Hello,

We supply robot equipment to companies that build coffee kiosks, and they fit it into their own counters. They now ask for a small six-axis collaborative arm that froths, pours latte art and rinses the pitcher next to a barista. Please design it complete with an electric gripper and a 450 ml steel milk pitcher. We expect to sell 1,000 a year, in the middle of the price range.

The counters are already drilled: four M6 on a 95 mm circle. The foot must stay within a 150 mm circle, plugs aside, and there is no room for a control cabinet. One fitter lifts the arm into place, so it must weigh less than 10 kg. Some customers will fit their own tools, so the tool face needs six M4 on a 49 mm circle, a 20 mm pilot and a 3 mm dowel.

The arm must carry 5 kg at the tool face and bring that face 500 mm out from the foot's axis. Every joint should manage 180°/s, or the leaf pattern blurs. Plan for 500 drinks a day.

Milk and steam get everywhere. We need IP54, 0 to 45 °C, and no cable along the arm that can snag or collect milk. The kiosk supplies 24 V DC, 200 W.

People work within reach, so ISO 10218-1 and ISO/TS 15066 apply: the arm must notice contact and accept a two-channel stop. If power fails, it must neither sag nor drop the pitcher, yet a trapped person must be able to push it away by hand. A failed joint should be replaceable without scrapping the arm.

Regards,
Purchasing, kiosk equipment

## Design

**What the counter asks of the joints**

The worst static case is the arm stretched out level with 5 kg at the tool face. With the lengths below, that face lies at most 234 + 226 + √(82² + 68²) = 567 mm from the shoulder axis. The load alone asks 5 × 9.81 × 0.567 = 28 N·m there. Links and gripper bring it to an estimated 45 N·m at J2, 25 at J3 and 7 at J4.

**Decisions**

1. **Six axes with an offset wrist.** A wrist whose three axes meet in one point needs a fork or a side arm round its middle joint, and so different castings. I make J2, J3 and J4 parallel, J5 square to J4, and J6 square to J5. Each wrist joint then sits in the same T-shaped housing. Upper arm and forearm are 234 and 226 mm long.

2. **Two joint sizes, three of each.** The small joint is rated at 10 N·m, too weak for J2 and J3. Large joints throughout would add about 0.75 kg at each wrist axis: 0.75 × 9.81 × (0.46 + 0.46 + 0.54) = 11 N·m more at J2, 56 of its 60. A third size for J3 would save mass but need another set of castings, mouldings and jigs. J3 therefore shares the large joint, with a rating of 30 N·m.

3. **Strain wave gears on frameless motors.** A planetary gear with 5 arcminutes of play would let the tool wander 0.8 mm at 542 mm from J2 alone. Size 20 gears bear 64 N·m on average at J1 and J2, and 61 at J3; size 14 bears 14 in the wrist. With the flexspline held, the ratio is one more than the nominal 100 or 80. At 3,000 rpm J1 and J2 would turn at only 3,000 × 6 / 101 = 178°/s, so the large motors, of 0.86 N·m, are wound for 180 × 101 / 6 = 3,030 rpm. The small ones, of 0.2 N·m, run at 3,000 rpm, and J3 to J6 turn at 222°/s or more. One crossed roller bearing per joint takes thrust and tilt in 8 or 5 mm of length.

4. **Wires through the middle.** A hose outside would snag and collect milk. Each joint has a lined tube with a 6 mm hole, which turns with the output. A power pair, doubled between J3 and J4, and a CAN pair run from board to board up to the tool; a brake-release wire goes as far as J6. Ties on both sides of a joint turn its motion into twist, so no contact moves. J6 is the hardest case: 360° over about 0.12 m is 3,000° per metre.

5. **A pin brake that slips.** A spring-applied friction brake needs a magnet that pulls against its full clamping spring. Here a solenoid moves only a 4 mm pin, against at most 0.65 N, and holds it with 1.2 W. The pin catches a toothed disc clamped between two linings. The linings slip at 0.65 N·m, which holds 0.65 × 101 = 66 N·m at J2, above the 45 needed. With all the gear's friction it slips at 94 N·m, or 103 if set a tenth high. The gear's repeated limit of 107 is so near that this friction must be measured before release. The wrist holds 14.5 and slips at 21, under its limit of 30.

6. **Cast housings, plain tubes between them.** The housings and the elbow are hollow and curved, with 3.5 or 3 mm walls. They are gravity die cast in A356 round a sand core; high-pressure casting would crush an ordinary sand core, and milling would waste most of a billet. The arms are 6061 tubes under ABS half shells. Even if the upper tube's wall were 1.7 mm all round, as under the clip grooves, J2's peak of 107 N·m would bend it at only 22 MPa, and J3's 74 the forearm's, at 1.2 mm, at 43.

7. **Seams that open for service.** Each output flange fits a socket H6/js6 and is held by radial screws under a rubber band. Eighteen M2.5 carry the large joints by friction: 125 N·m at the loosest fit, over the peak of 107. Twelve M2 leave little over the wrist's 23 N·m, so three 3 mm dowels carry it: 23 / (3 × 0.0228) = 336 N each.

8. **The controller in the foot.** A 77 mm round board lies in a bay under the shoulder, inside a 110 mm foot. Left free, the arm would draw 20 A, or 480 W, for moments, so the controller caps the draw at 200 / 24 = 8.3 A. Braking feeds energy back, so a 3.3 Ω resistor takes 26² / 3.3 = 205 W in bursts. It is screwed to a shelf that is one with the foot and spreads its heat.

9. **Two ways to stop.** Each stop channel cuts both the supply and the release wire. The motor bridges go off and the pins drop in, even while a falling arm feeds the bus. Contact is sensed from the phase currents, which saves a force sensor but reads through the gear's friction.

10. **A grip that stays shut.** Fingers press cone pins into the pitcher's grip with 140 N, and sloping ridges stop it from swinging. The gripper's own spring-applied brake keeps 1.1 / (2 × 0.004) = 138 N of this without power.

**Making 1,000 arms a year**

- Gravity die cast, machined and painted: six housings and the elbow.
- Turned and milled in 6061: foot, arm tubes, motor cases, end plates, tool ring, tool flange and adapter.
- Turned in 7075: output flanges, carriers, retainers, gear cases, motor shafts and brake collars, where threads, thin rims or wear ask for the harder alloy.
- Injection moulded: ABS caps, arm covers and sleeves, and TPE cap rims. Each has draft, and slides form the caps' and rims' beads.
- Compression moulded: silicone bands.
- Laser-cut: shields, brake discs, pressure plates, fingers, lugs and the foot's lid.
- Others: trim rings turned in 6061, bearing nuts turned in 303, cable tubes sawn from 304 tube and ground, the pitcher's grip milled in 6061, and FR4 circuit boards.
- Bought: motors, gear sets, bearings, solenoids, magnet rings, seals, sockets, gripper, pitcher and screws.

**Assembly, from bench to counter**

1. Build each joint as a closed module, set its brake's slip torque with a shim, and run it in.
2. Slide it into its housing from the output side; a pin allows one position only. Screw it tight and fit its board.
3. Put resistor, controller and sockets into the foot.
4. Build outward from J1. Thread and plug the bus section by section and screw the seams. A turning seam then gets its band, an arm tube's seam its trim ring.
5. Fit the tool end, caps, gripper, sleeves and pitcher.

For service, open the seam at a joint's output, take off its cap and board, pull the bus out of its tube and draw the module out. In J1, J5 and J6 the seam at the housing's branch must be opened too, since a tie mount glued to the motor case would catch on the housing's ledge. The bonded arm tubes stay in their housings.

**Check against the brief**

- Froth, pour and rinse: the gripper and the 450 ml steel pitcher are drawn, with moves to pour and rinse. The move at the steam wand has to be worked out.
- Volume, 1,000 a year: the processes suit it.
- Price: not costed; parts and work must be priced before release.
- Foot: met. The sockets' outer ends lie within a 119 mm circle, and the controller needs no cabinet.
- Bolt patterns, pilot and dowel: met, with four 6.6 mm holes on 95 mm, six M4 on 49 mm, a 20 mm recess and a 3 mm pin.
- Mass under 10 kg: met by estimate with the pin brakes, to be checked with the friction brakes. The links add up to 8.7 kg, above the 7.94 kg I aim for, partly because J3 shares the large joint. That leaves 10 − 8.7 = 1.3 kg for the heavier brakes and their levers.
- 5 kg at the tool face: met on estimated static torque. With its centre 169 mm beyond the face, 5 kg would ask 12 N·m of J4 and of J5, over their 10, so a load chart has to be worked out for longer tools.
- Reach of 500 mm: met. Straight out, the face is √(542² + 161²) = 565 mm from the foot's axis.
- 180°/s: met by the motors' rated speeds, with 3,030 × 6 / 101 = 180 at J1 and J2 and 222 or more at the other four; to be tested for loaded moves under the capped draw. Lifting 5 kg at full stretch, J2 misses it: 45 × π × 94 / 66 = 201 W enter its gear, above the cap even before motor losses. The buyer must say whether this lift may be slower or the supply stronger.
- 500 drinks a day: to be tested, above all the twisted wires at J6; for how many years is still to be asked of the buyer.
- IP54 and 0 to 45 °C: to be tested.
- No cable along the arm: met from the foot to the tool ring. Missed at the gripper, whose short cord loops outside. It must run inside, from the gripper's back to a sealed socket sunk into the middle of the tool flange, where other tools can plug in too. Only 29.5 − 11.1 = 18.4 mm lie between the floor of the flange's pilot and the tool board; how the socket, the slack of its leads and the bus share them, and how the plug fits into the 6 mm adapter, has to be worked out.
- 24 V, 200 W: met by the controller's cap, as 8.3 × 24 = 199 W. Whether steady running gets by on this, and how far the cap slows loaded moves, is to be tested.
- Contact and stop: two channels are provided; contact forces and both standards are to be tested. At 180°/s J2 alone swings the face at π × 0.567 = 1.8 m/s; what speed ISO/TS 15066 allows near people has to be worked out first.
- Power failure: missed as to sag. If the pin lands on a tooth, the motor can turn up to 60° before the next one catches. That is 0.6° at J2 and lets the tool face drop by 6 mm from this joint alone. The holding torques then suffice on paper; the joints' brakes, and the gripper's brake that keeps the pitcher, are to be tested. Spring-applied friction brakes with the same slip torques must replace the pins after all, as they grip at any angle; the room, current and heat of their stronger magnets, and their closing time, have to be worked out.
- Pushing free: missed close to the foot, to be tested at the tool face. Sideways, up to 103 / 0.565 = 182 N at the tool face moves the arm. Lifting it fully loaded takes up to (103 + 45) / 0.567 = 261 N. Closer to the foot it takes more, at the elbow (103 + 45) / 0.234 = 632 N, and there is no hand release. Each brake needs a lever outside the joint that frees it while held; how to keep the freed arm from falling has to be worked out.
- Joint replacement: met, though J1, J5 and J6 need two seams opened and a tie mount glued on again.

Other weak spots: there are no hard stops, so the controller alone limits travel; stops or safety-rated limits must be added. The encoder magnets' fields are calculated only. The seam screws pass between two shells with little room, which forces ±0.02 mm on some faces.

The model below still lacks the gripper's inside cord, the friction brakes and their levers, and I won't release it without them.

design.py (build123d, millimetres) builds the pieces and their assembly, and ends with product, the parts list, where each made piece names the folder of its shop programs. Its other words: bodies: what moves as one, the first standing still; joins: how the copies of a body hold; joints: a tree, each at 0 in the pose drawn; couples: gears, screws, belts and cables; order: each copy with the way it comes from, and how far; show: about six seconds of the product at work; stands: false if it is held, hung or bolted down; mounted: what a wall, door or bench holds; yearly: how many are made in a year; spec: the ratings, loads, sizes and flows of such a product; drives: what moves each axis; tools: tool points with their payload; unit: two parts of one bought reducer or screw; harnesses: wires and cables with their ends, holds and runs, cut to length; tolerances: datums, sizes and fits that matter, by piece. Part 1 of 3:

FILE: design.py
"""Six-axis collaborative arm with an electric gripper and a milk pitcher."""
import math
from functools import cache
from types import SimpleNamespace

from build123d import *


# ---------------------------------------------------------------- skeleton
BASE_HEIGHT = 73.5  # mounting face to the seam of J1
UPPER_ARM, FOREARM = 234, 226
ELBOW_OFFSET, ELBOW_REACH = 42, 60  # seam of J3 to the forearm's axis; axis of J3 to the forearm's first seam
ELBOW_FULL = 2.6  # the elbow's back: 2 would be an ellipse
TOOL_LENGTH = 32  # seam of J6 to the flange face
POSE = (17.5, 3.5, 102, -90, -5, 59)  # J1 to J6, from the arm standing straight up
RANGE = (178, 130, 135, 178, 128, 360)
SPEED = (180, 180, 224, 222, 222, 222)
RATED, PEAK = (60, 60, 30, 10, 10, 10), (107, 107, 74, 23, 23, 23)
RATIO = (100, 100, 80, 80, 80, 80)
# The long-cup high-torque gear sets bear 64 N m on average, 107 repeatedly and 191 for a moment (J1, J2); 61, 96 and 165 (J3); 14, 30 and 61 (wrist).

# ---------------------------------------------------------------- fits and screws
LEAD = 0.4  # lead-in chamfer
FIT = 0.02  # comes off the radius of a pilot
TIGHT = 0.005  # interference on the radius of a pressed ball bearing ring: k5 shafts, N7 bores
PIN_TIGHT = 0.02  # comes off the diameter of a pressed pin's hole
SLIP = 0.06  # comes off the radius of a module in its housing
SEAM_FIT = 0.005  # comes off the radius of an output flange (js6 in H6); less what closes the socket, its screws hold 150 N m by friction (125 at the loosest), 25 at the wrist
GEAR_FIT = 0.005  # comes off the radius of the pilots that centre a gear set (js6, in H6 or the circular spline's H7)
ROLLER_FIT = 0.005  # comes off the radius of an output bearing's shaft (g6); its case is JS6. At the tightest, the two take 0.005 of the bearing's clearance
NIP = 0.04  # an output bearing's seats are so much shorter than its rings, which the screws therefore clamp
BAND_STRETCH = 1.022
BAND_LIP = 1.2  # the lip's tip lies so far inside the skin that, stretched on, it still runs on the housing's end face
GAP = 0.3  # between pieces that pass each other
PITCH = {2: 0.4, 2.5: 0.45, 3: 0.5, 4: 0.7, 5: 0.8}
CLEAR = {2: 2.2, 2.5: 2.8, 3: 3.4, 4: 4.5}
SUNK_HEAD = {2: 3.8, 2.5: 4.7, 3: 5.5, 4: 8.4}  # ISO 14581, across the head's rim
SUNK_SEAT = {2: 4.4, 2.5: 5.5, 3: 6.3, 4: 9.4}  # ISO 15065 countersinks, in which the highest head lies flush
SEAM_SEAT = {2: 3.9, 2.5: 4.75}  # step drills for the seams' screws: they pass the shell's edge
CAP_HEAD = {2.5: 4.5, 3: 5.5, 4: 7}  # ISO 4762
KEY = {2: 1.5, 2.5: 2, 3: 2.5, 4: 3}

# ---------------------------------------------------------------- the two joint sizes
# A joint's frame: origin in the middle of its seam, z toward the cap, x along the housing's branch. Sizes across z are radii.
CAP_TILT, CAP_WALL, CAP_CROWN, RIM_LAND, BEAD = 9.5, 1.6, 0.6, 0.9, 0.45
GROOVE_TOP, GROOVE_WIDTH, GROOVE_DEPTH, MOUTH_DEPTH = 2.2, 2, 0.6, 5.5  # catch for the cap's rim
PLAIN_FLOOR = (2.5, 2.5)  # width and thickness of a socket's floor
SEAM_DOWEL, SEAM_DOWEL_HOLE, SEAM_DOWEL_R = (3, 8), 3.02, 22.8  # three carry a wrist's torque across its seam, 340 N each at the peak, and fit one way only
LARGE = SimpleNamespace(
    name="Large", r=42.5, branch_z=47.5, branch_x=53, band=4.8, mouth_z=94, rim_r=41.3, rim_h=6.8, cap_r=34, cap_shift=2.8,
    wall=3.5, mouth_r=38, socket_r=35.5, spigot=4, seam_screw=(2.5, 10), seam_screws=18, tube_r=32.5, tube_bore=30,
    bearing=(25, 33, 8), bearing_z=9, land_r=27.5, lip_r=30.5, retainer_t=2, bolt_r=38, bolts=12, bolt_length=30,
    ledge_z=32, ledge_t=8, hub_screw=(4, 12), hub_screw_r=19, carrier_t=3, pack_screw=(2.5, 16), clock_pin=(2.5, 18),
    gear_r=35, gear_t=7, gear_screw=(3, 8), gear_screw_r=31, gear_screws=12, flex_r=25.4, gear_length=29, cam_t=6,
    boss_r=19, boss_t=3, boss_screw=(4, 10), boss_screw_r=14.5, boss_screws=12, web_t=7,
    dowel=(4, 10), brake_spring=(4, 1.35), stator=(21.5, 32, 14), drum_r=18, post_r=30, floor=PLAIN_FLOOR, seam_dowels=(), board_r=35, board_flat=29,
    tube_plug=(-29.5, 0), branch_plug=(13.5, -8), motor_plug=(13.5, 8.5), brake_plug=(5.5, -21.5),
    lead_loop=((37, 1),), phase=(18, 10), tie_side=180, motor_lead=62, brake_lead=21, tube_lead=17, branch_lead=31)
SMALL = SimpleNamespace(
    name="Small", r=33, branch_z=36, branch_x=46, band=4, mouth_z=78, rim_r=31.5, rim_h=5.8, cap_r=23.5, cap_shift=2.2,
    wall=3, mouth_r=28.5, socket_r=26, spigot=3.5, seam_screw=(2, 8), seam_screws=12, tube_r=23, tube_bore=21,
    bearing=(17.5, 23, 5), bearing_z=8, land_r=19, lip_r=21.5, retainer_t=1.5, bolt_r=28.4, bolts=6, bolt_length=25,
    ledge_z=26, ledge_t=6.5, hub_screw=(2.5, 10), hub_screw_r=15, carrier_t=2.5, pack_screw=(2.5, 12), clock_pin=(2.5, 16),
    gear_r=25, gear_t=5.5, gear_screw=(2.5, 8), gear_screw_r=22, gear_screws=6, flex_r=17.8, gear_length=23.5, cam_t=5,
    boss_r=14, boss_t=2.5, boss_screw=(2.5, 6), boss_screw_r=11.5, boss_screws=12, web_t=3.5,
    dowel=(2.5, 8), brake_spring=(3, 1.25), stator=(14.5, 22, 8), drum_r=11, post_r=23, floor=(6.5, 4.5), seam_dowels=(0, 90, 210), board_r=26.5, board_flat=21,
    tube_plug=(-22, 0), branch_plug=(15.5, -5.6), motor_plug=(15.5, 7.9), brake_plug=(6, -19.5),
    lead_loop=((21, 13), (26, 7)), phase=(22, 2.5), tie_side=0, motor_lead=47, brake_lead=22, tube_lead=16, branch_lead=43)
# Shared by all six joints
FRONT_BEARING, REAR_BEARING, TUBE_BEARING = (6, 10.5, 5), (8.5, 11.5, 4), (4, 6, 3.5)  # 6801, 6703, MR128
CAM_SEAT, CAM_FLAT, SEAL_LAND, TAIL_R, SHAFT_BORE = 7, 6.3, 7.5, 8, 4.5  # motor shaft
SHAFT_SEAL_R, SEAL_T, HUB_PILOT, WINDING, WAVE_T = 9, 2.2, 12.5, 2.5, 1
CABLE_TUBE, LINER_T, TUBE_STOP = (3.25, 4), 0.25, 1  # the tube stands on a lip in the output flange's bore
WEB_T, ROTOR_GAP, SHOULDER = 2, 0.5, 1  # motor case under the winding; before and behind the rotor; the shaft's stop for it
DOWELS, HUB_SCREWS, END_SCREWS, PACK_SCREWS, CLOCK_ANGLE = 3, 9, 3, 2, 120
END_THREAD, PACK_THREAD = 6, 7  # depths in the motor case
# The rear bearing takes the gear's thrust both ways, 107 N at the peak: a nut clamps its outer ring in the end plate, and the brake's collar its inner ring on the shaft.
BOSS_R, NUT_R, NUT_FLATS, NUT_LIP, NUT_DEPTH, NUT_NIP = 13.5, 15.3, 29, 0.5, 2.5, 0.2  # M27x0.5 with thread lock; its three turns bear 12 kN
PLATE_PILOT, PLATE_UNDER, PLATE_LIP, PLATE_FLOOR = 1.5, 0.5, 0.8, 1.3  # end plate; the last three count from the rear bearing's back
# The brake disc slips between two linings (friction 0.3) on a collar and a pressure plate, both keyed to the shaft; a wave spring presses with 95 N, or 26 N at the wrist.
# The shim is chosen on a torque gauge for 0.65 or 0.18 N m, within a tenth. A joint then holds 66 N m (J1, J2), 53 (J3) or 14.5 (wrist) with no help from the gear's friction.
COLLAR_BORE, COLLAR_R, COLLAR_FOOT, COLLAR_T, TAIL_FLAT = 9.3, 10.2, 1.1, 1.9, 7.4
CLUTCH_BORE, CLUTCH_R, LINING_T, PRESSURE_T, SHIM_T, SPRING_H = 10.3, 12.8, 0.4, 0.6, 0.2, 0.7
TAB_W, TAB_SLOT = 3.9, (4, 1.6)  # the pressure plate's two tabs, and their slots in the collar
# The light disc is its own spring: caught at 3030 rpm it brings 21 mJ, which is 369 N on the pin, 980 MPa in a tooth's root and 71 MPa in the pin.
BRAKE_TIP, BRAKE_TOOTH, BRAKE_BLEND, BRAKE_TEETH, BRAKE_T = 19.3, (3.5, 2), 4, 6, 1  # a tooth's width at root and tip
PRELOAD = 0.2  # how far a flat spring is drawn into what it presses
PIN_R, PIN_ANGLE, PIN_D, PIN_STROKE, PIN_FREE = 18.2, 254, 4, 2, 0.5  # brake plunger
SOLENOID_D, SOLENOID_H, SOLENOID_NOSE, COIL_OHMS = 10, 10.5, 7, 120
SHIELD_T, SHIELD_BORE, SHIELD_GAP, SHIELD_PIN = 2, 13.2, 0.7, (2.5, 6)  # two pins pass the brake's blow on to the end plate
STANDOFF, STANDOFF_THREAD, BOARD_T, BOARD_BORE = 3.5, 2.9, 1.6, 4.25
STUD_RELIEF_D, STUD_RELIEF = 3, 0.8  # in a small motor case's end, under the standoffs' studs
GROMMET_BORE, GROMMET_LIP, GROMMET_NECK = 2, 0.8, 3  # in the boards' bores
# Each encoder chip stands over an edge of its magnet, where the field turns in the chip's plane: the motor's over the outer edge, the output's over the inner one.
MOTOR_TRACK, MOTOR_RING_R, MOTOR_RING_T, MOTOR_RING_THREAD = 13, 12.8, 2.5, 2 * LINING_T + BRAKE_T + PRESSURE_T + SHIM_T + SPRING_H
OUTPUT_TRACK, OUTPUT_RING_R, OUTPUT_RING_T, OUTPUT_RING_THREAD = 7.5, 9.4, 1.5, 3
RING_LIP, RING_GAP, RING_PITCH, RING_KEY, RUN_OUT = 0.5, 0.5, 0.5, 1.2, 1  # the rings screw down on the collar and on the tube's end; holes for a pin spanner
GAP_PAD, GAP_PAD_AT = (22, 9, STANDOFF + 0.5), (5, 21.5)  # under the large drive's MOSFETs
PEG_D, PEG_AHEAD, PEG_PITCH = 3, 4.32, 7.7  # holes for the pegs of a Micro-Fit 1x5 header
TIE_MOUNT, TIE_TUNNEL, TIE_MOUNT_ANGLE, TIE_MOUNT_BACK = (10, 5, 3.5), (3.5, 2), -12, 9.5  # on a motor case, back from its end
TIE_HOLE, TIE_PITCH, TIE_FROM_END = 3.2, 8, 34  # where cable ties go through the arm tubes
POSTS = (45, 135, 225, 315)
LEAD_SLOT, LEAD_Y, LEAD_DEPTH = 8, 7, 6.5  # way out for the motor leads
for j in (LARGE, SMALL):
    j.edge = j.band / 2  # where the shells end, each side of a seam
    j.seat_r = j.r - 2  # the module's seat in the housing
    j.spigot_r = j.seat_r - GAP
    j.hub_z = j.bearing_z + j.bearing[2]
    j.gear_z = j.hub_z + 2 + j.carrier_t
    j.cup_r = j.gear_r + 0.6
    j.cam_z = j.gear_z + 1.5
    j.web_z = j.gear_z + j.gear_length
    j.flex_length = j.web_z - j.cam_z
    j.trough_z = j.web_z - 1 + WEB_T  # the winding's front end lies in a trough round the flexspline's boss
    j.stack_z = j.trough_z + ROTOR_GAP + WINDING
    j.rear_z = j.stack_z + j.stator[2] + ROTOR_GAP + NUT_LIP  # rear bearing
    j.back_z = j.rear_z + REAR_BEARING[2]
    j.end_z = j.back_z - PLATE_UNDER + PLATE_PILOT  # end of the motor case
    j.disc_z = j.back_z + COLLAR_T + LINING_T
    j.pressure_z = j.disc_z + BRAKE_T + LINING_T
    j.ring_z = j.back_z + COLLAR_T + MOTOR_RING_THREAD  # where the brake's spring bears on the motor's encoder ring
    j.tail_z = j.ring_z + GAP  # end of the motor shaft
    j.magnet_z = j.ring_z + MOTOR_RING_T  # face of both encoder rings
    j.tube_end = j.magnet_z - RING_LIP
    j.tube_bearing_z = j.tube_end - OUTPUT_RING_THREAD - RUN_OUT - TUBE_BEARING[2]
    j.shield_z = j.disc_z + BRAKE_T + SHIELD_GAP
    j.plate_t = j.shield_z - j.end_z + PLATE_PILOT  # end plate, at its rim
    j.board_z = j.shield_z + SHIELD_T + STANDOFF
    j.barrel_r = j.stator[1] + 3.6
    j.tube_z = j.spigot - 1
    j.seam_angles = [360 / j.seam_screws * (k + 0.5) + 5 * (k == 0) for k in range(j.seam_screws)]  # one stands off, and clocks the seam
    j.mouth = Pos(0, 0, j.mouth_z) * Rot(0, -CAP_TILT, 0)
    j.branch = Pos(j.branch_x, 0, j.branch_z) * Rot(0, 90, 0)

# ---------------------------------------------------------------- foot, arms, tool
FOOT_R, FOOT_H, FLARE_TOP, NECK_R, FOOT_BLEND = 55, 21, 57, 41.8, 4
FOOT_BOLT_R, FOOT_BOLT_D, POCKET_D, POCKET_Z = 47.5, 6.6, 10.5, 10  # four M6
BAY_R, BAY_TOP, THROAT_R, BAY_POST_R, BAY_POST, LID_R, LID_T = 39, 46.1, 29.5, 34, 40, 38, 1.5  # controller bay
LID_WASHER_T, LID_WASHER_SET = 1, 0.8  # free and squeezed
SHELF_Z, SHELF_T, SHELF_BORE = 52, 5, 12  # carries the brake resistor and leads its heat into the foot
RESISTOR, RESISTOR_HOLE, RESISTOR_AT, RESISTOR_LEGS = (15.8, 20.7, 5), 5.3, (-20, 9), (10.2, 4)  # TO-247; the legs' pitch and length
THERMOSTAT, THERMOSTAT_TAB, THERMOSTAT_LEGS = (10.2, 17.5, 4.5), (2.8, 6.4, 1.3), (5.1, 4)  # TO-220, on the resistor's back; its tab's hole, length and thickness
LEAD_HOLE_D, LEAD_HOLE_AT = 5, (-7, 7)  # the way of their leads through the controller board
PANEL_ANGLE, PANEL_X, M12_DEPTH = 45, 45, 12  # port face at the back
# The M12 sockets stand 25 mm apart or more, which leaves room for field-wired plugs and a socket wrench.
SMA_THREAD = (6.35, 0.706)  # 1/4-36 UNS
PORTS = {"power": (-19, 12, 12, 1), "lan": (0, 28.5, 12, 1), "io": (19, 12, 12, 1), "switch": (0, 11, 8, 0.5), "aerial": (15, 27, *SMA_THREAD)}  # y, z, thread, pitch
TRIM_W, COVER_WALL, COVER_SEAM = 3, 2, 0.15
UPPER_SPAN, UPPER_WAIST = UPPER_ARM - 2 * LARGE.branch_x, 2.6  # seam to seam
FORE_SPAN, FORE_WAIST = FOREARM - ELBOW_REACH - SMALL.branch_x, 0.6
CLIP_T, CLIP_W, CLIP_BARB, CLIP_FROM_END, CATCH_W, CATCH_DEPTH = 1.2, 3, 0.7, 24, 4, 0.8
PRY_NOTCH = (0.5, 8)  # in each half shell's edge at its clips: the pair takes a screwdriver's blade
SEAL_CORD, SEAL_CHAMFER = 1, 1.4  # the O-ring at each end of an arm tube is squeezed by 18%
# The tool's frame: z out of the flange from the seam of J6, y toward the pitcher's mouth, x toward the pitcher.
RING_R, PORT_Z, BUTTON_D, PORT_THREAD, PORT_FACE = 32.7, 22, 13, 8, 31.7
FLANGE_R, FLANGE_Z, FLANGE_T, FLANGE_SLOT, FLANGE_HOLLOW = 29, 19, 5, 16, 19.5
FLANGE_BOLT_R, FLANGE_PILOT, FLANGE_PIN_X = 24.5, 10, 16
# Four screws under the adapter draw the flange onto the ring's shoulder with 12 kN: 49 N m by friction, 160 N m before it tilts. Four cross pins, tight in both, key it.
FLANGE_SCREW, FLANGE_SCREW_R, FLANGE_SCREW_SUNK, RING_PIN, RING_PIN_SUNK = (3, 20), 23.5, 7.7, (2, 6), 0.7
FLANGE_GROOVE = (FLANGE_R - 0.8, 28.5, 1.3)  # radius, z and width of the O-ring's groove
TOOL_BOARD_Z, TOOL_BOARD_R, TOOL_POST_R = 9.5, 25.5, 22
TOOL_TIE, TOOL_TIE_PITCH = (14, -7), 6.2  # where the bus is tied to the tool board
ADAPTER_T, GRIPPER_R, GRIPPER_T, GRIPPER_END, GRIPPER_HOLES, GRIPPER_SCREW_SUNK = 6, 26, 26, 140, (14, 32), 0.2
SLEEVE_END, SLEEVE_NOSE, WINDOW, GROMMET_Z, GROMMET_D, CORD_D = 146, 10, (17, 54), 60, 8, 4.5
PORT_DEPTH, SOCKET_PROUD, PLUG_HEIGHT, PLUG_BOOT, PLUG_ANGLE, GROMMET_TIP = 9, 6.5, 10.5, 17, 35, 43
BOOT_GROOVES = (9, 11, 13, 15)  # between the ribs of the plug's boot
GROMMET_RIBS = (11.5, 14.5)  # on the gripper's boot, from its body
JAW_Y, JAW_T, JAW_W, JAW_SCREW_Z = 14, 6, 12, 150
JAW_SLOT, JAW_SPARE, JAW_STROKE = (0.8, 24), 1, 6  # on the pitcher a jaw could still close by JAW_SPARE, and it opens by JAW_STROKE
PINION_R, PINION_Z, PINION_H = 4, GRIPPER_END - 14.1, 6
FINGER_W, FINGER_ROOT = 7.5, 7
JAW_SEAT = (FINGER_W + 0.03, 3)  # a jaw's groove holds the ground finger in line: 0.15 mm of play at its pin, and 14 N m before it yields
CONE_D, CONE_H, CONE_SHANK = 6, 2.5, (3, 4)  # the fingers' pins centre a pitcher that stands up to 2.5 mm aside
GRIP_Z, GRIP_Y, GRIP_W, GRIP_T, GRIP_END, GRIP_RIDGE = 201, 40, 18, 3, 36, 1.5
GRIP_SCREWS = ((19, -3.5), (31, 3.5))
PITCHER_X, PITCHER_FLOOR, PITCHER_WALL, LUG_T = 80, -52, 0.8, 3
PITCHER = ((0, 36, 0), (2, 40, 0), (7, 42, 0), (14, 42, 0), (30, 41, 0), (48, 39.4, 0.5), (66, 37.6, 3), (84, 36, 6), (98, 35.5, 8), (104, 36, 11))  # height, radius, spout


# ================================================================ sketches and features that many pieces share
def polar(r, angle):
    return r * math.cos(math.radians(angle)), r * math.sin(math.radians(angle))


def circle_of(r, count, first=0.5):
    return [polar(r, 360 / count * (k + first)) for k in range(count)]


def posts(r):
    return [polar(r, a) for a in POSTS]


def chamfered(corners):
    """Corners (r, z) or (r, z, chamfer) as plain points."""
    points = []
    for k, (r, z, *size) in enumerate(corners):
        if not size:
            points.append((r, z))
            continue
        for other in (corners[k - 1], corners[(k + 1) % len(corners)]):
            share = size[0] / math.dist((r, z), other[:2])
            points.append((r + (other[0] - r) * share, z + (other[1] - z) * share))
    return points


def section(corners, place=Location()):
    """Half the section of a round piece, to be revolved about the z of place."""
    with BuildSketch() as sketch:
        Polygon(*chamfered(corners), align=None)
    return place * Plane.XZ.location * sketch.sketch


def ring(inner, outer, z, height, place=Location()):
    return section([(inner, z), (outer, z), (outer, z + height), (inner, z + height)], place)


def rod(d, depth):
    """What a drill takes out below a face: depth at full size, then its point."""
    with BuildPart() as p:
        revolve(section([(0, 0), (d / 2, 0), (d / 2, -depth), (0, -depth - 0.18 * d)]), Axis.Z)
    return p.part


@cache
def tapped(d, depth):
    """A blind thread, with the tap drill's hole under it."""
    core, drilled = (d - PITCH[d]) / 2, depth + 2 * PITCH[d]
    with BuildPart() as p:
        revolve(section([(0, 0), (d / 2, 0), (d / 2, -depth), (core, -depth), (core, -drilled), (0, -drilled - 0.36 * core)]), Axis.Z)
    return p.part


@cache
def countersunk(d, depth, above=0.3):
    head, hole = SUNK_SEAT[d] / 2, CLEAR[d] / 2
    with BuildPart() as p:
        revolve(section([(0, above), (head + above, above), (hole, hole - head), (hole, -depth), (0, -depth)]), Axis.Z)
    return p.part


@cache
def seam_hole(d, depth=5, above=3):
    """The standard countersink's cone, up to the step drill's size."""
    head, step, hole = SUNK_SEAT[d] / 2, SEAM_SEAT[d] / 2, CLEAR[d] / 2
    with BuildPart() as p:
        revolve(section([(0, above), (step, above), (step, step - head), (hole, hole - head), (hole, -depth), (0, -depth)]), Axis.Z)
    return p.part


def on_face(points, z, down=False):
    """Places on a face square to z; down if the face looks toward -z."""
    return [Pos(x, y, z) * Rot(180 * down, 0, 0) for x, y in points]


def on_rim(r, angles, z=0):
    """Places on a cylinder, each with its z pointing outward."""
    return [Rot(0, 0, a) * Pos(r, 0, z) * Rot(0, 90, 0) for a in angles]


def holes(tool, places):
    add([place * tool for place in places], mode=Mode.SUBTRACT)


def seam_places(j, seam=Location()):
    """The radial screws of a seam, sunk just under the spigot's skin."""
    return [seam * place for place in on_rim(j.spigot_r - 0.1, j.seam_angles)]


def clock_place(j, z, down=False):
    """The pin that lets a module into its housing one way only, with its bolt holes in line."""
    return on_face([polar(j.bolt_r, CLOCK_ANGLE)], z, down)[0]


def spigot_corners(j):
    """The end of a link, from the shell's edge to the floor of the socket that takes an output flange or an arm tube."""
    return [(j.spigot_r, -j.edge), (j.spigot_r, j.spigot, LEAD), (j.socket_r, j.spigot, LEAD), (j.socket_r, -j.spigot)]


def seam_dowel_places(j, seam=Location(), down=False):
    """On the floor of a socket."""
    return [seam * place for place in on_face([polar(SEAM_DOWEL_R, a) for a in j.seam_dowels], -j.spigot, down)]


def add_spigot(j, seam, floor=PLAIN_FLOOR):
    throat, back = j.socket_r - floor[0], -j.spigot - floor[1]
    revolve(section([(j.r - 1.5, back), (j.r - 1.5, -j.edge), *spigot_corners(j), (throat, -j.spigot), (throat, back)], seam), seam.z_axis)
    holes(seam_hole(j.seam_screw[0]), seam_places(j, seam))


# ================================================================ housings and caps
@cache
def tee(r, branch_z, branch_x, foot):
    """A barrel and a branch of one radius that flow into each other: a bend above the branch, a bend below it, and a cheek on each side."""
    upper, lower = branch_x - 0.5, branch_z - foot - 0.5
    top = branch_z + upper + 15
    faces, cheek = [], []
    for z, end, bend, way in ((branch_z + upper, top, upper, 1), (branch_z - lower, foot, lower, -1)):
        on_barrel = Edge.make_three_point_arc((0, -r, z), (r, 0, z), (0, r, z))
        on_branch = Edge.make_three_point_arc((bend, -r, branch_z), (bend, 0, branch_z + way * r), (bend, r, branch_z))
        faces += [Face.extrude(on_barrel, (0, 0, end - z)), Face.revolve(on_barrel, 90, Axis((bend, 0, z), (0, -way, 0))), Face.extrude(on_branch, (branch_x - bend, 0, 0))]
        cheek.append(Edge.make_tangent_arc((0, 0, z), (0, 0, -way), (bend, 0, branch_z)))
    tip = max(upper, lower)
    cheek += [Edge.make_line((min(upper, lower), 0, branch_z), (tip, 0, branch_z)), Edge.make_line((0, 0, branch_z - lower), (0, 0, branch_z + upper))]
    faces += [Pos(0, y, 0) * Face(Wire(cheek)) for y in (-r, r)]
    faces.append(Face.extrude(Edge.make_three_point_arc((0, -r, foot), (-r, 0, foot), (0, r, foot)), (0, 0, top - foot)))
    for plane in (Plane((0, 0, foot), (0, 1, 0), (0, 0, 1)), Plane((0, 0, top), (0, 1, 0), (0, 0, 1)), Plane((branch_x, 0, branch_z), (0, 1, 0), (1, 0, 0))):
        faces.append(Face(Wire([Edge.make_circle(r, plane, a, a + 180) for a in (0, 180)])))
    return Solid(Shell(faces)).fix()


def housing_skin(j, stock=0):
    with BuildPart() as p:
        add(tee(j.r, j.branch_z, j.branch_x - j.edge, j.edge))
        crest = j.rim_r - stock * 2 / 3
        revolve(section([(0, 5 * stock), (crest, stock), (j.rim_r + 4, -6), (j.rim_r + 20, 40), (0, 40)], j.mouth), j.mouth.z_axis, mode=Mode.SUBTRACT)
    return p.part


def housing_room(j):
    """What the sand core leaves hollow: an even wall, less the ledge that carries the module and the lip under the cap."""
    with BuildPart() as p:
        add(tee(j.r - j.wall, j.branch_z, j.branch_x - j.edge, j.edge))
        with Locations((-1, 0, j.ledge_z + (j.ledge_t - 1) / 2)):
            Box(2 * j.r, 2 * j.r, j.ledge_t + 1, mode=Mode.SUBTRACT)
        revolve(ring(0, j.r + 5, -MOUTH_DEPTH, 50, j.mouth), j.mouth.z_axis, mode=Mode.SUBTRACT)
    return p.part


def housing(j):
    with BuildPart() as p:
        add(housing_skin(j))
        add(housing_room(j), mode=Mode.SUBTRACT)
        add_spigot(j, j.branch, j.floor)
        if j.seam_dowels:
            holes(rod(SEAM_DOWEL_HOLE, j.floor[1]), seam_dowel_places(j, j.branch))
        # seat of the module, and the way for its motor through the ledge
        way, top = j.barrel_r + GAP, j.ledge_z + j.ledge_t + 1
        revolve(section([(0, j.edge), (j.seat_r + LEAD, j.edge), (j.seat_r, j.edge + LEAD), (j.seat_r, j.ledge_z), (way, j.ledge_z), (way, top), (0, top)]), Axis.Z, mode=Mode.SUBTRACT)
        holes(rod(2.5, j.ledge_t), on_face(circle_of(j.bolt_r, j.bolts), j.ledge_z, down=True))
        holes(rod(j.clock_pin[0] + 0.1, j.ledge_t), [clock_place(j, j.ledge_z, down=True)])
        # mouth with the groove that the rim snaps into
        r, deep, low = j.mouth_r, j.mouth_r + GROOVE_DEPTH, -GROOVE_TOP - GROOVE_WIDTH
        revolve(section([(0, 0), (r + LEAD, 0), (r, -LEAD), (r, -GROOVE_TOP), (deep, -GROOVE_TOP), (deep, low), (r, low), (r, -MOUTH_DEPTH - 0.3), (0, -MOUTH_DEPTH - 0.3)], j.mouth), j.mouth.z_axis, mode=Mode.SUBTRACT)
    return p.part


def rim(j):
    """The soft bevelled ring that seals a housing's mouth and takes the knocks; its z = 0 lies on the mouth. It is drawn unsqueezed, 0.2 into housing and cap."""
    skirt, seat, hole = j.mouth_r + 0.2, j.rim_h - CAP_WALL, j.cap_r - 2.3
    with BuildPart() as p:
        for z, share in ((RIM_LAND, 0), (0.56 * j.rim_h, 0.38), (j.rim_h, 1)):
            with BuildSketch(Plane.XY.offset(z)), Locations((j.cap_shift * share, 0)):
                Circle(j.rim_r - 0.15 + (j.cap_r + 0.85 - j.rim_r) * share)
        loft()
        revolve(section([(0, RIM_LAND), (j.rim_r - 0.05, RIM_LAND), (j.rim_r, 0), (skirt, 0), (skirt, -GROOVE_TOP - 0.03), (j.mouth_r + GROOVE_DEPTH, -GROOVE_TOP - 0.03), (j.mouth_r + GROOVE_DEPTH, -GROOVE_TOP - 0.3), (j.mouth_r - 0.2, -4), (0, -4)]), Axis.Z)
        for z, r, x in ((-4, skirt - 1.6, 0), (0.5, skirt - 1.8, 0), (seat - 1.5, hole + 1.1, j.cap_shift)):
            with BuildSketch(Plane.XY.offset(z)), Locations((x, 0)):
                Circle(r)
        loft(ruled=True, mode=Mode.SUBTRACT)
        centre = Pos(j.cap_shift, 0, 0)
        revolve(section([(0, seat - 1.5), (hole, seat - 1.5), (hole + 0.1, seat), (j.cap_r + 0.1, seat), (j.cap_r + 0.2, j.rim_h), (0, j.rim_h)], centre), centre.z_axis, mode=Mode.SUBTRACT)
    return p.part


def cap(j):
    """The crowned lid over a drive board; its z = 0 lies on the rim's seat."""
    skirt = j.cap_r - 2.05
    with BuildPart() as p:
        with BuildSketch(Plane.XZ):
            with BuildLine():
                TangentArc((0, CAP_WALL + CAP_CROWN), (j.cap_r - 0.3, CAP_WALL), tangent=(1, 0))
                Polyline((j.cap_r - 0.3, CAP_WALL), (j.cap_r - 0.05, CAP_WALL - 0.3), (j.cap_r, 0), (skirt, 0), (skirt, -1.53), (skirt + BEAD, -1.53), (skirt + BEAD, -1.8), (skirt - 0.2, -3), (skirt - 1.1, -3), (skirt - 1.2, 0))
                TangentArc((0, CAP_CROWN), (skirt - 1.2, 0), tangent=(1, 0))
                Line((0, CAP_CROWN), (0, CAP_WALL + CAP_CROWN))
            make_face()
        revolve(axis=Axis.Z)
    return p.part


def band(j):
    """The rubber band over a joint's seam screws; its bore is drawn unstretched, and its lip 0.15 into the housing that it wipes."""
    bore, lip = j.spigot_r / BAND_STRETCH, j.r - BAND_LIP
    with BuildPart() as p:
        revolve(section([(bore, -j.edge), (j.r, -j.edge, 0.4), (j.r, j.edge - 0.6), (lip, j.edge + 0.15), (lip - 0.3, j.edge + 0.15), (lip - 0.4, j.edge - 1), (bore, j.edge - 1)]), Axis.Z)
    return p.part


def turned(corners):
    with BuildPart() as p:
        revolve(section(corners), Axis.Z)
    return p.part


def trim_corners(j):
    return [(j.spigot_r + 0.05, -j.edge, 0.3), (j.r, -j.edge, 0.3), (j.r, TRIM_W - j.edge, 0.3), (j.spigot_r + 0.05, TRIM_W - j.edge, 0.3)]


# ================================================================ foot
def flare_arcs():
    """The foot's wall ends in a blend, and that in the flare: where the wall ends, where the two arcs meet, and their centres."""
    step = FOOT_R - NECK_R
    r = (step ** 2 + (FLARE_TOP - FOOT_H) ** 2) / (2 * step)
    slope = math.degrees(math.acos(1 - step / (r + FOOT_BLEND)))
    z, (out, rise) = FLARE_TOP - polar(r + FOOT_BLEND, slope)[1], polar(FOOT_BLEND, slope)
    return (FOOT_R, z), (FOOT_R - FOOT_BLEND + out, z + rise), (FOOT_R - FOOT_BLEND, z), (NECK_R + r, FLARE_TOP)


def base_corners():
    neck = LARGE.socket_r - PLAIN_FLOOR[0]
    return [(BAY_R, 0, LEAD), (FOOT_R, 0, 0.5), *flare_arcs()[:2], (NECK_R, FLARE_TOP), (NECK_R, BASE_HEIGHT - LARGE.edge, 0.8),
            *[(r, z + BASE_HEIGHT, *c) for r, z, *c in spigot_corners(LARGE)], (neck, BASE_HEIGHT - LARGE.spigot), (neck, SHELF_Z + SHELF_T),
            (SHELF_BORE, SHELF_Z + SHELF_T, 1), (SHELF_BORE, SHELF_Z, 1), (THROAT_R, SHELF_Z), (THROAT_R, BAY_TOP), (BAY_R, BAY_TOP)]


def port_place(name):
    return Pos(PANEL_X, *PORTS[name][:2]) * Rot(0, 90, 0)


def make_base():
    """Its x points out of the port face."""
    points = chamfered(base_corners())
    flare = points.index(flare_arcs()[1])
    with BuildPart() as p:
        with BuildSketch(Plane.XZ):
            with BuildLine():
                TangentArc(points[flare + 1], points[flare], tangent=(0, -1))
                Polyline(*points[flare + 1:], *points[:flare])
                TangentArc(points[flare - 1], points[flare], tangent=(0, 1))
            make_face()
        revolve(axis=Axis.Z)
        with Locations(*on_face(posts(FOOT_BOLT_R), FLARE_TOP)):
            CounterBoreHole(FOOT_BOLT_D / 2, POCKET_D / 2, FLARE_TOP - POCKET_Z)
        split(bisect_by=Plane.YZ.offset(PANEL_X), keep=Keep.BOTTOM)
        for name, (_, _, d, _) in PORTS.items():
            holes(rod(d, PANEL_X - THROAT_R), [port_place(name)])
        holes(tapped(3, 6), on_face(posts(BAY_POST_R), BAY_TOP, down=True))
        holes(rod(3, SHELF_T), on_face([RESISTOR_AT], SHELF_Z + SHELF_T))
        holes(seam_hole(2.5), seam_places(LARGE, Pos(0, 0, BASE_HEIGHT)))
    return p.part


def make_base_lid():
    with BuildPart() as p:
        with BuildSketch():
            Circle(LID_R)
            with Locations(*posts(BAY_POST_R)):
                Circle(CLEAR[3] / 2, mode=Mode.SUBTRACT)
        extrude(amount=LID_T)
    return p.part


# ================================================================ elbow and arms
ELBOW_SEAM = Pos(ELBOW_REACH, 0, -ELBOW_OFFSET) * Rot(0, 90, 0)


@cache
def elbow_body(wall=0):
    """Round sections fanned through a quarter turn, from the large seam to the small one."""
    start, end, steps = -LARGE.edge, ELBOW_REACH - SMALL.edge, 6
    with BuildPart() as p:
        for k in range(steps + 1):
            across, down = polar(1, 90 * k / steps)
            full = (abs(across) ** ELBOW_FULL + down ** ELBOW_FULL) ** (-1 / ELBOW_FULL)
            inner, outer = (Vector(end - (end - side * LARGE.r) * across * f, 0, start + (side * SMALL.r - ELBOW_OFFSET - start) * down * f) for side, f in ((1, 1), (-1, full)))
            way = (inner - outer).normalized()
            with BuildSketch(Plane((inner + outer) / 2, way, way.cross(Vector(0, 1, 0)))):
                Ellipse((inner - outer).length / 2 - wall, min(SMALL.r + (LARGE.r - SMALL.r) * abs(across) ** 1.5, (inner - outer).length / 2) - wall)
        loft()
    return p.part


def make_elbow():
    with BuildPart() as p:
        add(elbow_body())
        add(elbow_body(LARGE.wall), mode=Mode.SUBTRACT)
        add_spigot(LARGE, Location())
        add_spigot(SMALL, ELBOW_SEAM)
    return p.part


def arm_tube_corners(j, span):
    r, a, b, ramp = j.socket_r - FIT, -j.spigot, span + j.spigot, 10
    return [(j.tube_bore, a, LEAD), (r, a, SEAL_CHAMFER), (r, j.spigot + 1), (j.tube_r, j.spigot + 1 + ramp),
            (j.tube_r, span - j.spigot - 1 - ramp), (r, span - j.spigot - 1), (r, b, SEAL_CHAMFER), (j.tube_bore, b, LEAD)]


def arm_tube_holes(j, span):
    far = Rot(180, 0, 0) if j is LARGE else Rot(0, 180, 0)  # J3 faces the same way as J2, J4 the other
    return [seam * place for seam in (Location(), Pos(0, 0, span) * far) for place in on_rim(j.socket_r, j.seam_angles)]


def tie_holes(j, span):
    half = math.degrees(TIE_PITCH / 2 / j.tube_r)
    return [place for z in (TIE_FROM_END, span - TIE_FROM_END) for place in on_rim(j.tube_r, (j.tie_side - half, j.tie_side + half), z)]


def catch(length):
    """The groove that the clips of a pair of half shells hook into."""
    with BuildPart() as p:
        with BuildSketch():
            SlotCenterToCenter(length, CATCH_W)
        extrude(amount=CATCH_DEPTH, both=True)
    return p.part


def arm_tube(j, span):
    """Carries the load under the covers, from seam to seam. Its ends are bonded as well as screwed: the peak moment asks under 4 MPa of the bond alone."""
    with BuildPart() as p:
        revolve(section(arm_tube_corners(j, span)), Axis.Z)
        holes(rod(j.seam_screw[0], 7), arm_tube_holes(j, span))
        holes(rod(TIE_HOLE, 4), tie_holes(j, span))
        holes(catch(3 * CLIP_W), [place for z in (CLIP_FROM_END, span - CLIP_FROM_END) for place in on_rim(j.tube_r, (0, 180), z)])
    return p.part


def clip_rows(first, last):
    """Side and z of a half shell's four clips: they stand staggered, so that those of the other half pass them."""
    return [(side, z + side * (CLIP_W / 2 + 1)) for z in (first, last) for side in (1, -1)]


def pry_notches(r, *levels):
    with BuildPart() as p:
        with BuildSketch(Plane.XZ), Locations(*[(COVER_SEAM, z) for z in levels]):
            Trapezoid(PRY_NOTCH[1] + 1, 2 * PRY_NOTCH[0], 60, rotation=-90)
        extrude(amount=r + 5, both=True)
    return p.part.solids()


def rib_draft(z, width, tip, root):
    with BuildSketch(Plane.XZ) as sketch, Locations((0, z)):
        Polygon((tip, 0.2 - width / 2), (root, -0.2 - width / 2), (root, width / 2 + 0.2), (tip, width / 2 - 0.2), align=None)
    return sketch.sketch


def clip(r, shell_r, side, z):
    """A tapered arm that rises from the shell and hooks into the groove of a round core of radius r. It lets go when the shell's edge is prised outward."""
    root, barb, ledge = math.sqrt(shell_r ** 2 - r ** 2), r - CLIP_BARB, CATCH_W / 2 - 0.03
    heel = math.sqrt(shell_r ** 2 - (r + CLIP_T + 0.25) ** 2)
    with BuildPart() as p:
        with BuildSketch(Plane.XY.offset(z)):
            with BuildLine():
                seat = [(x, side * math.sqrt(r * r - x * x)) for x in (math.sqrt(r * r - barb * barb), CATCH_W, ledge)]
                ThreePointArc(*seat)
                hook = (ledge, barb), (ledge - 0.6, barb + 0.02), (-1, r + 0.1), (-1, r + CLIP_T), (heel, r + CLIP_T + 0.25), (root, barb - 0.2)
                Polyline(seat[-1], *[(x, side * y) for x, y in hook], seat[0])
            make_face()
        extrude(amount=CLIP_W, both=True)
        extrude(rib_draft(z, CLIP_W, -2, root + 1), shell_r, both=True, mode=Mode.INTERSECT)
    return p.part


def cover_section(j, span, waist):
    a, b = TRIM_W - j.edge + 0.1, span - TRIM_W + j.edge - 0.1
    inner = j.r - COVER_WALL
    with BuildSketch(Plane.XZ) as sketch:
        with BuildLine():
            ThreePointArc((j.r, a + 0.05), (j.r - waist, span / 2), (j.r, b - 0.05))
            Polyline((j.r, b - 0.05), (inner, b), (inner - waist, 2 * span / 3), (inner - waist, span / 3), (inner, a), (j.r, a + 0.05))
        make_face()
    return sketch.sketch


def arm_cover(j, span, waist):
    """One of two like half shells, on the side of +x."""
    with BuildPart() as p:
        revolve(Rot(0, 0, -100) * cover_section(j, span, waist), Axis.Z, 200)
        split(bisect_by=Plane.YZ.offset(COVER_SEAM))
        add(pry_notches(j.r, CLIP_FROM_END, span - CLIP_FROM_END), mode=Mode.SUBTRACT)
        add([clip(j.tube_r, j.r - 0.6 * waist - COVER_WALL / 2, side, z) for side, z in clip_rows(CLIP_FROM_END, span - CLIP_FROM_END)])
    return p.part


# ================================================================ tool end and gripper
PORT_ANGLES = {"drag": 90, "socket": 180, "replay": 270}
TOOL_SEAM = Rot(0, 180, 0)  # the frame of J6's output, seen from the tool's
ADAPTER_SCREWS = [polar(FLANGE_BOLT_R, a) for a in (30, 150, 210, 330)]
FLANGE_SCREWS = [polar(FLANGE_SCREW_R, a) for a in (60, 120, 240, 300)]
GRIPPER_SCREWS = [(x * GRIPPER_HOLES[0] / 2, y * GRIPPER_HOLES[1] / 2) for x in (1, -1) for y in (1, -1)]
GRIPPER_Z = TOOL_LENGTH + ADAPTER_T
SLEEVE_CLIPS = (GROMMET_Z + 17, GRIPPER_END - 18)


def tool_ring_corners():
    return [(RING_R, SMALL.edge, 0.8), *[(r, -z, *c) for r, z, *c in spigot_corners(SMALL)], (TOOL_POST_R - 3, SMALL.spigot), (TOOL_POST_R - 3, TOOL_BOARD_Z),
            (TOOL_BOARD_R + 0.5, TOOL_BOARD_Z), (TOOL_BOARD_R + 0.5, FLANGE_Z), (FLANGE_R, FLANGE_Z), (FLANGE_R, TOOL_LENGTH - GAP, LEAD), (RING_R, TOOL_LENGTH - GAP, LEAD)]


def make_tool_ring():
    with BuildPart() as p:
        revolve(section(tool_ring_corners()), Axis.Z)
        holes(seam_hole(2), seam_places(SMALL, TOOL_SEAM))
        holes(rod(SEAM_DOWEL_HOLE, TOOL_BOARD_Z - SMALL.spigot), seam_dowel_places(SMALL, TOOL_SEAM))
        holes(rod(RING_PIN[0] - PIN_TIGHT, 5), on_rim(RING_R, POSTS, PORT_Z))
        holes(rod(FLANGE_SCREW[0], 7), on_face(FLANGE_SCREWS, TOOL_BOARD_Z))
        with Locations(*on_rim(RING_R, PORT_ANGLES.values(), PORT_Z)):
            CounterBoreHole(PORT_THREAD / 2, BUTTON_D / 2 + 0.5, RING_R - PORT_FACE, 8)
        with Locations(tool_port("socket")):  # the socket stands on a flat
            Box(BUTTON_D + 1, RING_R, 5, align=(Align.CENTER, Align.CENTER, Align.MIN), mode=Mode.SUBTRACT)
        holes(rod(2.5, 7), on_face(posts(TOOL_POST_R), TOOL_BOARD_Z))
    return p.part


def tool_flange_corners():
    return [(0, TOOL_LENGTH - FLANGE_T), (FLANGE_HOLLOW, TOOL_LENGTH - FLANGE_T), (FLANGE_HOLLOW, FLANGE_Z), (FLANGE_R - FIT, FLANGE_Z, 0.6),
            (FLANGE_R - FIT, TOOL_LENGTH, LEAD), (FLANGE_PILOT, TOOL_LENGTH, LEAD), (FLANGE_PILOT, TOOL_LENGTH - 2.5), (0, TOOL_LENGTH - 2.5)]


def make_tool_flange():
    with BuildPart() as p:
        revolve(section(tool_flange_corners()), Axis.Z)
        revolve(ring(FLANGE_GROOVE[0], FLANGE_R, *FLANGE_GROOVE[1:]), Axis.Z, mode=Mode.SUBTRACT)
        with BuildSketch(Plane.XY.offset(FLANGE_Z)):  # ways for the buttons and the socket
            Rectangle(3 * FLANGE_R, FLANGE_SLOT)
            Rectangle(FLANGE_SLOT, 3 * FLANGE_R)
        extrude(amount=TOOL_LENGTH - FLANGE_T - FLANGE_Z, mode=Mode.SUBTRACT)
        holes(tapped(4, 8), on_face(circle_of(FLANGE_BOLT_R, 6), TOOL_LENGTH))
        holes(rod(3 - PIN_TIGHT, FLANGE_T + 1), on_face([(FLANGE_PIN_X, 0)], TOOL_LENGTH))
        holes(rod(RING_PIN[0] - PIN_TIGHT, FLANGE_R - FLANGE_HOLLOW + 1), on_rim(FLANGE_R, POSTS, PORT_Z))  # right through, so that the pins can be driven out
        with Locations(*on_face(FLANGE_SCREWS, TOOL_LENGTH)):
            CounterBoreHole(CLEAR[3] / 2, CAP_HEAD[3] / 2 + 0.25, FLANGE_SCREW_SUNK)
    return p.part


def adapter_corners():
    r = RING_R - COVER_WALL - 0.1
    return [(6, -2), (FLANGE_PILOT - FIT, -2, 0.6), (FLANGE_PILOT - FIT, 0), (r, 0, LEAD), (r, ADAPTER_T, LEAD), (6, ADAPTER_T, LEAD)]


def make_gripper_adapter():
    with BuildPart() as p:
        revolve(section(adapter_corners()), Axis.Z)
        holes(rod(CLEAR[4], ADAPTER_T), on_face(ADAPTER_SCREWS, ADAPTER_T))
        holes(rod(3.2, ADAPTER_T), on_face([(FLANGE_PIN_X, 0)], ADAPTER_T))
        holes(countersunk(3, ADAPTER_T), on_face(GRIPPER_SCREWS, GRIPPER_SCREW_SUNK, down=True))
    return p.part


def sleeve_body(wall=0):
    with BuildPart() as p:
        r, rear, front = RING_R - wall, TOOL_LENGTH - wall, SLEEVE_END - wall
        revolve(section([(0, rear), (r - COVER_WALL - 0.5, rear), (r, rear + 0.5), (r, front - 0.4), (0, front + 0.6)], Rot(0, 0, 180)), Axis.Z)
        fillet(p.edges().filter_by(GeomType.CIRCLE).filter_by(lambda edge: edge.length > r).sort_by(Axis.Z)[-1], SLEEVE_NOSE - wall)
    return p.part


def sleeve_openings(cord_side):
    """The window for the jaws, and the notches for the cord and for prising."""
    with BuildPart() as p:
        with BuildSketch(Plane.XY.offset(SLEEVE_END - SLEEVE_NOSE)):
            Polygon((0, -WINDOW[1] / 2), (WINDOW[0] / 2, 0.5 - WINDOW[1] / 2), (WINDOW[0] / 2, WINDOW[1] / 2 - 0.5), (0, WINDOW[1] / 2), align=None)
        extrude(amount=SLEEVE_NOSE + 1)
    return [p.part, on_rim(RING_R + 0.5, [90 * cord_side], GROMMET_Z)[0] * rod(GROMMET_D, 4), *pry_notches(RING_R, *SLEEVE_CLIPS)]


def saddles():
    """Two ribs that rest on the gripper's corners and carry a guiding hand."""
    z, r = GRIPPER_END - 10, RING_R - COVER_WALL / 2
    with BuildPart() as p:
        with BuildSketch(Plane.XY.offset(z)):
            with Locations((18, 0)), GridLocations(0, 60, 1, 2):
                Trapezoid(20, 20, 89, rotation=90)
            Circle(r, mode=Mode.INTERSECT)
            add(gripper_section(0.1), mode=Mode.SUBTRACT)
        extrude(amount=1, both=True)
        extrude(rib_draft(z, 1.4, 0, r), r, both=True, mode=Mode.INTERSECT)
    return p.part


def gripper_section(play=0):
    with BuildSketch() as sketch:
        Circle(GRIPPER_R + play)
        Rectangle(GRIPPER_T + 2 * play, 3 * GRIPPER_R, mode=Mode.INTERSECT)
    return sketch.sketch


def sleeve(cord_side):
    """Half of the gripper's sleeve, on the side of +x; the two differ in the side of the cord's notch."""
    with BuildPart() as p:
        add(sleeve_body())
        add(sleeve_body(COVER_WALL), mode=Mode.SUBTRACT)
        split(bisect_by=Plane.YZ.offset(COVER_SEAM))
        add(sleeve_openings(cord_side), mode=Mode.SUBTRACT)
        add([clip(GRIPPER_R, RING_R - COVER_WALL / 2, side, z) for side, z in clip_rows(*SLEEVE_CLIPS)])
        add(saddles())
    return p.part


# The finger's outline: x is the tool's z, y its y; corners with their radii
FINGER = ((144, JAW_Y - FINGER_ROOT, 1), (164, JAW_Y - FINGER_ROOT, 14), (184, GRIP_Y - 4, 22), (GRIP_Z - 10.5, GRIP_Y, 4.5), (GRIP_Z + 10.5, GRIP_Y, 4.5), (222, 32, 1), (225, 36, 1),
          (GRIP_Z + 12, GRIP_Y + 5.5, 26), (183, GRIP_Y + 5.5, 24), (160.5, JAW_Y, 8), (144, JAW_Y, 1))
# The pitcher's grip: two arms and a bowed spine. The finger's edge lies in the foot of a sloping ridge, which it would have to climb for the pitcher to swing round the pins.
RIDGE_X = -FINGER_W / 2

GRIP_ARM = ((-3, GRIP_Y - 14, 10), (-7, GRIP_Y - 8, 3), (-7, GRIP_Y + GRIP_RIDGE, 1), (-3, GRIP_Y + GRIP_RIDGE, 1), (1, GRIP_Y, 5), (GRIP_END, GRIP_Y, 0.5), (GRIP_END, GRIP_Y - GRIP_T, 0.5), (5, GRIP_Y - GRIP_T, 4.5))
GRIP = ((-9, 0, 70), *GRIP_ARM, (-5, 0, 70), *[(x, -y, r) for x, y, r in GRIP_ARM[::-1]])


def rounded_outline(corners):
    with BuildSketch() as sketch:
        Polygon(*[c[:2] for c in corners], align=None)
        for x, y, r in corners:
            fillet(sketch.vertices().sort_by_distance((x, y, 0))[0], r)
    return sketch.sketch


def on_edge(x, y, z=0):
    """A place on a face that looks along y, away from the middle."""
    return Pos(x, y, z) * Rot(-math.copysign(90, y), 0, 0)


def make_finger():
    with BuildPart() as p:
        extrude(rounded_outline(FINGER), FINGER_W / 2, both=True)
        holes(rod(4, FINGER_ROOT + 1), [on_edge(JAW_SCREW_Z, JAW_Y)])
        holes(rod(3 - PIN_TIGHT, 7), [on_edge(GRIP_Z, GRIP_Y + 6)])
    return p.part


def make_pitcher_grip():
    with BuildPart() as p:
        extrude(rounded_outline(GRIP), GRIP_W / 2, both=True)
        with BuildSketch():
            Polygon((RIDGE_X, GRIP_Y), (GRIP_END, GRIP_Y), (GRIP_END, GRIP_Y + 2), (RIDGE_X - 2, GRIP_Y + 2), align=None)
            mirror(about=Plane.XZ)
        extrude(amount=GRIP_W, both=True, mode=Mode.SUBTRACT)
        for side in (1, -1):
            with Locations(on_edge(0, side * GRIP_Y)):
                CounterSinkHole(CONE_SHANK[0] / 2, CONE_D / 2, 4, 90)
            holes(countersunk(3, GRIP_T + 1), [on_edge(x, side * GRIP_Y, z) for x, z in GRIP_SCREWS])
    return p.part


LUG_SEAT = {1: 35.9, -1: 42}  # the pitcher's radius at the upper and the lower lug


def lug_outline(side):
    with BuildSketch() as sketch:
        with Locations((GRIP_SCREWS[0][0] - 6, 0)):
            Rectangle(PITCHER_X / 2, GRIP_W, align=(Align.MIN, Align.CENTER))
        with Locations((PITCHER_X, 0)):
            Circle(LUG_SEAT[side], mode=Mode.SUBTRACT)
    return sketch.sketch


def lug(side):
    with BuildPart() as p:
        extrude(lug_outline(side), LUG_T)
        holes(rod(3, LUG_T), on_face(GRIP_SCREWS, LUG_T))
    return p.part


def pitcher_section(z, r, spout):
    angles = [0, 6, 13, 21, 30, 45, 65, 90, 120, 150, 180]
    points = [(*polar(r + spout * math.exp(-(a / 13) ** 2), a), z) for a in angles + [-a for a in angles[-2:0:-1]]]
    return Face(Wire([Edge.make_spline(points, periodic=True, parameters=angles + [360 - a for a in angles[-2::-1]])]))


def make_pitcher():
    with BuildPart() as p:
        loft([pitcher_section(*row) for row in PITCHER])
        loft([pitcher_section(z + PITCHER_WALL * max(0, 1 - z / 7), r - PITCHER_WALL, spout) for z, r, spout in PITCHER], mode=Mode.SUBTRACT)
    return p.part


# ================================================================ the joint module, from its output to its board
def seam_thread(j):
    return round(j.seam_screw[1] - (j.spigot_r - j.socket_r) + 0.9, 1)


def hub_thread(j):
    return round(j.hub_screw[1] - (j.gear_z + 1 - j.hub_z) + 1.7 * PITCH[j.hub_screw[0]], 1)


def output_flange_corners(j):
    dish, tube, seat, shoulder = j.socket_r - seam_thread(j) - 2.3, CABLE_TUBE[1], j.bearing[0] - ROLLER_FIT, j.bearing_z + NIP
    bore, stop = CABLE_TUBE[0], j.tube_z + TUBE_STOP
    return [(bore, j.tube_z), (11, j.tube_z), (13, j.tube_z - 2), (dish, j.tube_z - 2), (dish, -j.spigot, LEAD), (j.socket_r - SEAM_FIT, -j.spigot, 0.6),
            (j.socket_r - SEAM_FIT, j.spigot, LEAD), (j.land_r, j.spigot), (j.land_r, shoulder, 0.3), (seat, shoulder), (seat, j.hub_z, LEAD),
            (HUB_PILOT, j.hub_z, LEAD), (HUB_PILOT, j.hub_z - 3), (tube, j.hub_z - 3, LEAD), (tube, stop), (bore, stop)]


def output_flange(j):
    with BuildPart() as p:
        revolve(section(output_flange_corners(j)), Axis.Z)
        holes(tapped(j.seam_screw[0], seam_thread(j)), on_rim(j.socket_r, j.seam_angles))
        holes(tapped(j.hub_screw[0], hub_thread(j)), hub_screw_places(j, j.hub_z))
        holes(rod(j.dowel[0] - PIN_TIGHT, j.dowel[1] / 2 + 1.5), dowel_places(j, j.hub_z))
        if j.seam_dowels:
            holes(rod(SEAM_DOWEL[0] - PIN_TIGHT, SEAM_DOWEL[1] / 2 + 1), seam_dowel_places(j, down=True))
    return p.part


def dowel_places(j, z):
    """The hub screws pass the peak torque by friction (115 or 30 N m); the dowels are tight in flange and carrier, and take a shock without play."""
    return on_face(circle_of(j.hub_screw_r, DOWELS, 0), z)


def cable_tube_corners(j):
    bore, r, foot = CABLE_TUBE[0], CABLE_TUBE[1] - FIT, j.tube_z + TUBE_STOP
    return [(bore, foot), (r, foot, 0.3), (r, j.tube_end, 0.3), (bore, j.tube_end)]


def retainer_corners(j):
    front, boss, lip = j.spigot + 0.5, j.bolt_r - 2.5, j.bearing_z - SEAL_T - 0.2
    return [(j.land_r + GAP, front), (boss, front, LEAD), (boss, j.bearing_z - j.retainer_t), (j.seat_r - SLIP, j.bearing_z - j.retainer_t),
            (j.seat_r - SLIP, j.bearing_z), (j.lip_r, j.bearing_z, 0.3), (j.lip_r, lip), (j.land_r + GAP, lip)]


def bearing_seat_corners(j):
    seat, shoulder = j.bearing[1], j.hub_z - NIP
    return [(seat, j.bearing_z, LEAD), (j.seat_r - SLIP, j.bearing_z, 0.3), (j.seat_r - SLIP, j.hub_z, 0.3), (j.cup_r - GEAR_FIT, j.hub_z),
            (j.cup_r - GEAR_FIT, j.hub_z + 1.5, 0.3), (j.lip_r, j.hub_z + 1.5), (j.lip_r, shoulder), (seat, shoulder)]


def pack_screws(j):
    """They close a module, so that it is run in, stocked and fitted as a unit."""
    return circle_of(j.bolt_r, PACK_SCREWS, 0)


def bolt_circle(j):
    return circle_of(j.bolt_r, j.bolts) + pack_screws(j)


def bolted_ring(j, corners):
    with BuildPart() as p:
        revolve(section(corners), Axis.Z)
        holes(rod(CLEAR[2.5], j.ledge_z), on_face(bolt_circle(j), j.ledge_z))
    return p.part


def carrier_corners(j):
    top, bore, pilot = j.gear_z + 1, FRONT_BEARING[1] - 1.5, j.flex_r + 1 - GEAR_FIT
    floor = top - FRONT_BEARING[2] - WAVE_T
    return [(bore, j.hub_z - 2), (HUB_PILOT - GEAR_FIT, j.hub_z - 2, LEAD), (HUB_PILOT - GEAR_FIT, j.hub_z), (j.land_r, j.hub_z), (j.land_r, j.hub_z + 2), (j.gear_r, j.hub_z + 2),
            (j.gear_r, j.gear_z, 0.3), (pilot, j.gear_z), (pilot, top, 0.3), (FRONT_BEARING[1], top, 0.3), (FRONT_BEARING[1], floor), (bore, floor)]


def gear_screw_places(j):
    return on_face(circle_of(j.gear_screw_r, j.gear_screws, 0), j.hub_z + 2, down=True)


def hub_screw_places(j, z):
    """They share a circle with the dowels."""
    count = HUB_SCREWS + DOWELS
    return on_face([xy for k, xy in enumerate(circle_of(j.hub_screw_r, count, 0)) if k % (count // DOWELS)], z)


def carrier(j):
    """Clamps the output bearing's inner ring and carries the circular spline."""
    with BuildPart() as p:
        revolve(section(carrier_corners(j)), Axis.Z)
        holes(countersunk(j.gear_screw[0], j.carrier_t), gear_screw_places(j))
        holes(countersunk(j.hub_screw[0], j.carrier_t + 3), hub_screw_places(j, j.gear_z + 1))
        holes(rod(j.dowel[0] - PIN_TIGHT, j.carrier_t + 3), dowel_places(j, j.gear_z + 1))
    return p.part


def motor_case_corners(j):
    step, floor, stator, way = j.gear_z + j.gear_t + 0.6, j.web_z + j.web_t, j.stator[1], SEAL_LAND + GAP
    return [(j.cup_r, j.hub_z, 0.3), (j.seat_r - SLIP, j.hub_z, 0.3), (j.seat_r - SLIP, j.ledge_z, LEAD), (j.barrel_r, j.ledge_z), (j.barrel_r, j.end_z, 0.3),
            (stator, j.end_z, 0.3), (stator, max(floor, j.stack_z)), *[(stator - 0.7, j.stack_z), (stator - 0.7, floor)] * (floor < j.stack_z),
            (SHAFT_SEAL_R, floor, 0.3), (SHAFT_SEAL_R, floor - SEAL_T), (way, floor - SEAL_T), (way, j.web_z),
            (j.boss_r, j.web_z), (j.boss_r, j.web_z - 1, 0.3), (stator + 1, j.web_z - 1), (stator + 1, step), (j.cup_r, step)]


def troughs(j):
    """Inner radius, outer radius and floor of the rings milled round the flexspline's boss: for the winding, and where the motor reaches over the boss, for rotor and stator."""
    winding = (j.stator[0] + 1, j.stator[1] - 0.7, j.trough_z)
    over_boss = [(j.stator[0] + 1, j.stator[1], j.stack_z), (j.drum_r - ROTOR_GAP, j.stator[0] + 3, j.stack_z - ROTOR_GAP)]
    return over_boss * (j.web_z + j.web_t > j.stack_z) + [winding]


def lead_notch(j):
    with BuildSketch() as sketch, Locations((j.stator[1] + 7, LEAD_Y)):
        RectangleRounded(24, LEAD_SLOT, 3.5)
    return sketch.sketch


def end_screw_places(j, z):
    return on_face(circle_of((j.stator[1] + j.barrel_r) / 2, END_SCREWS, 0), z)
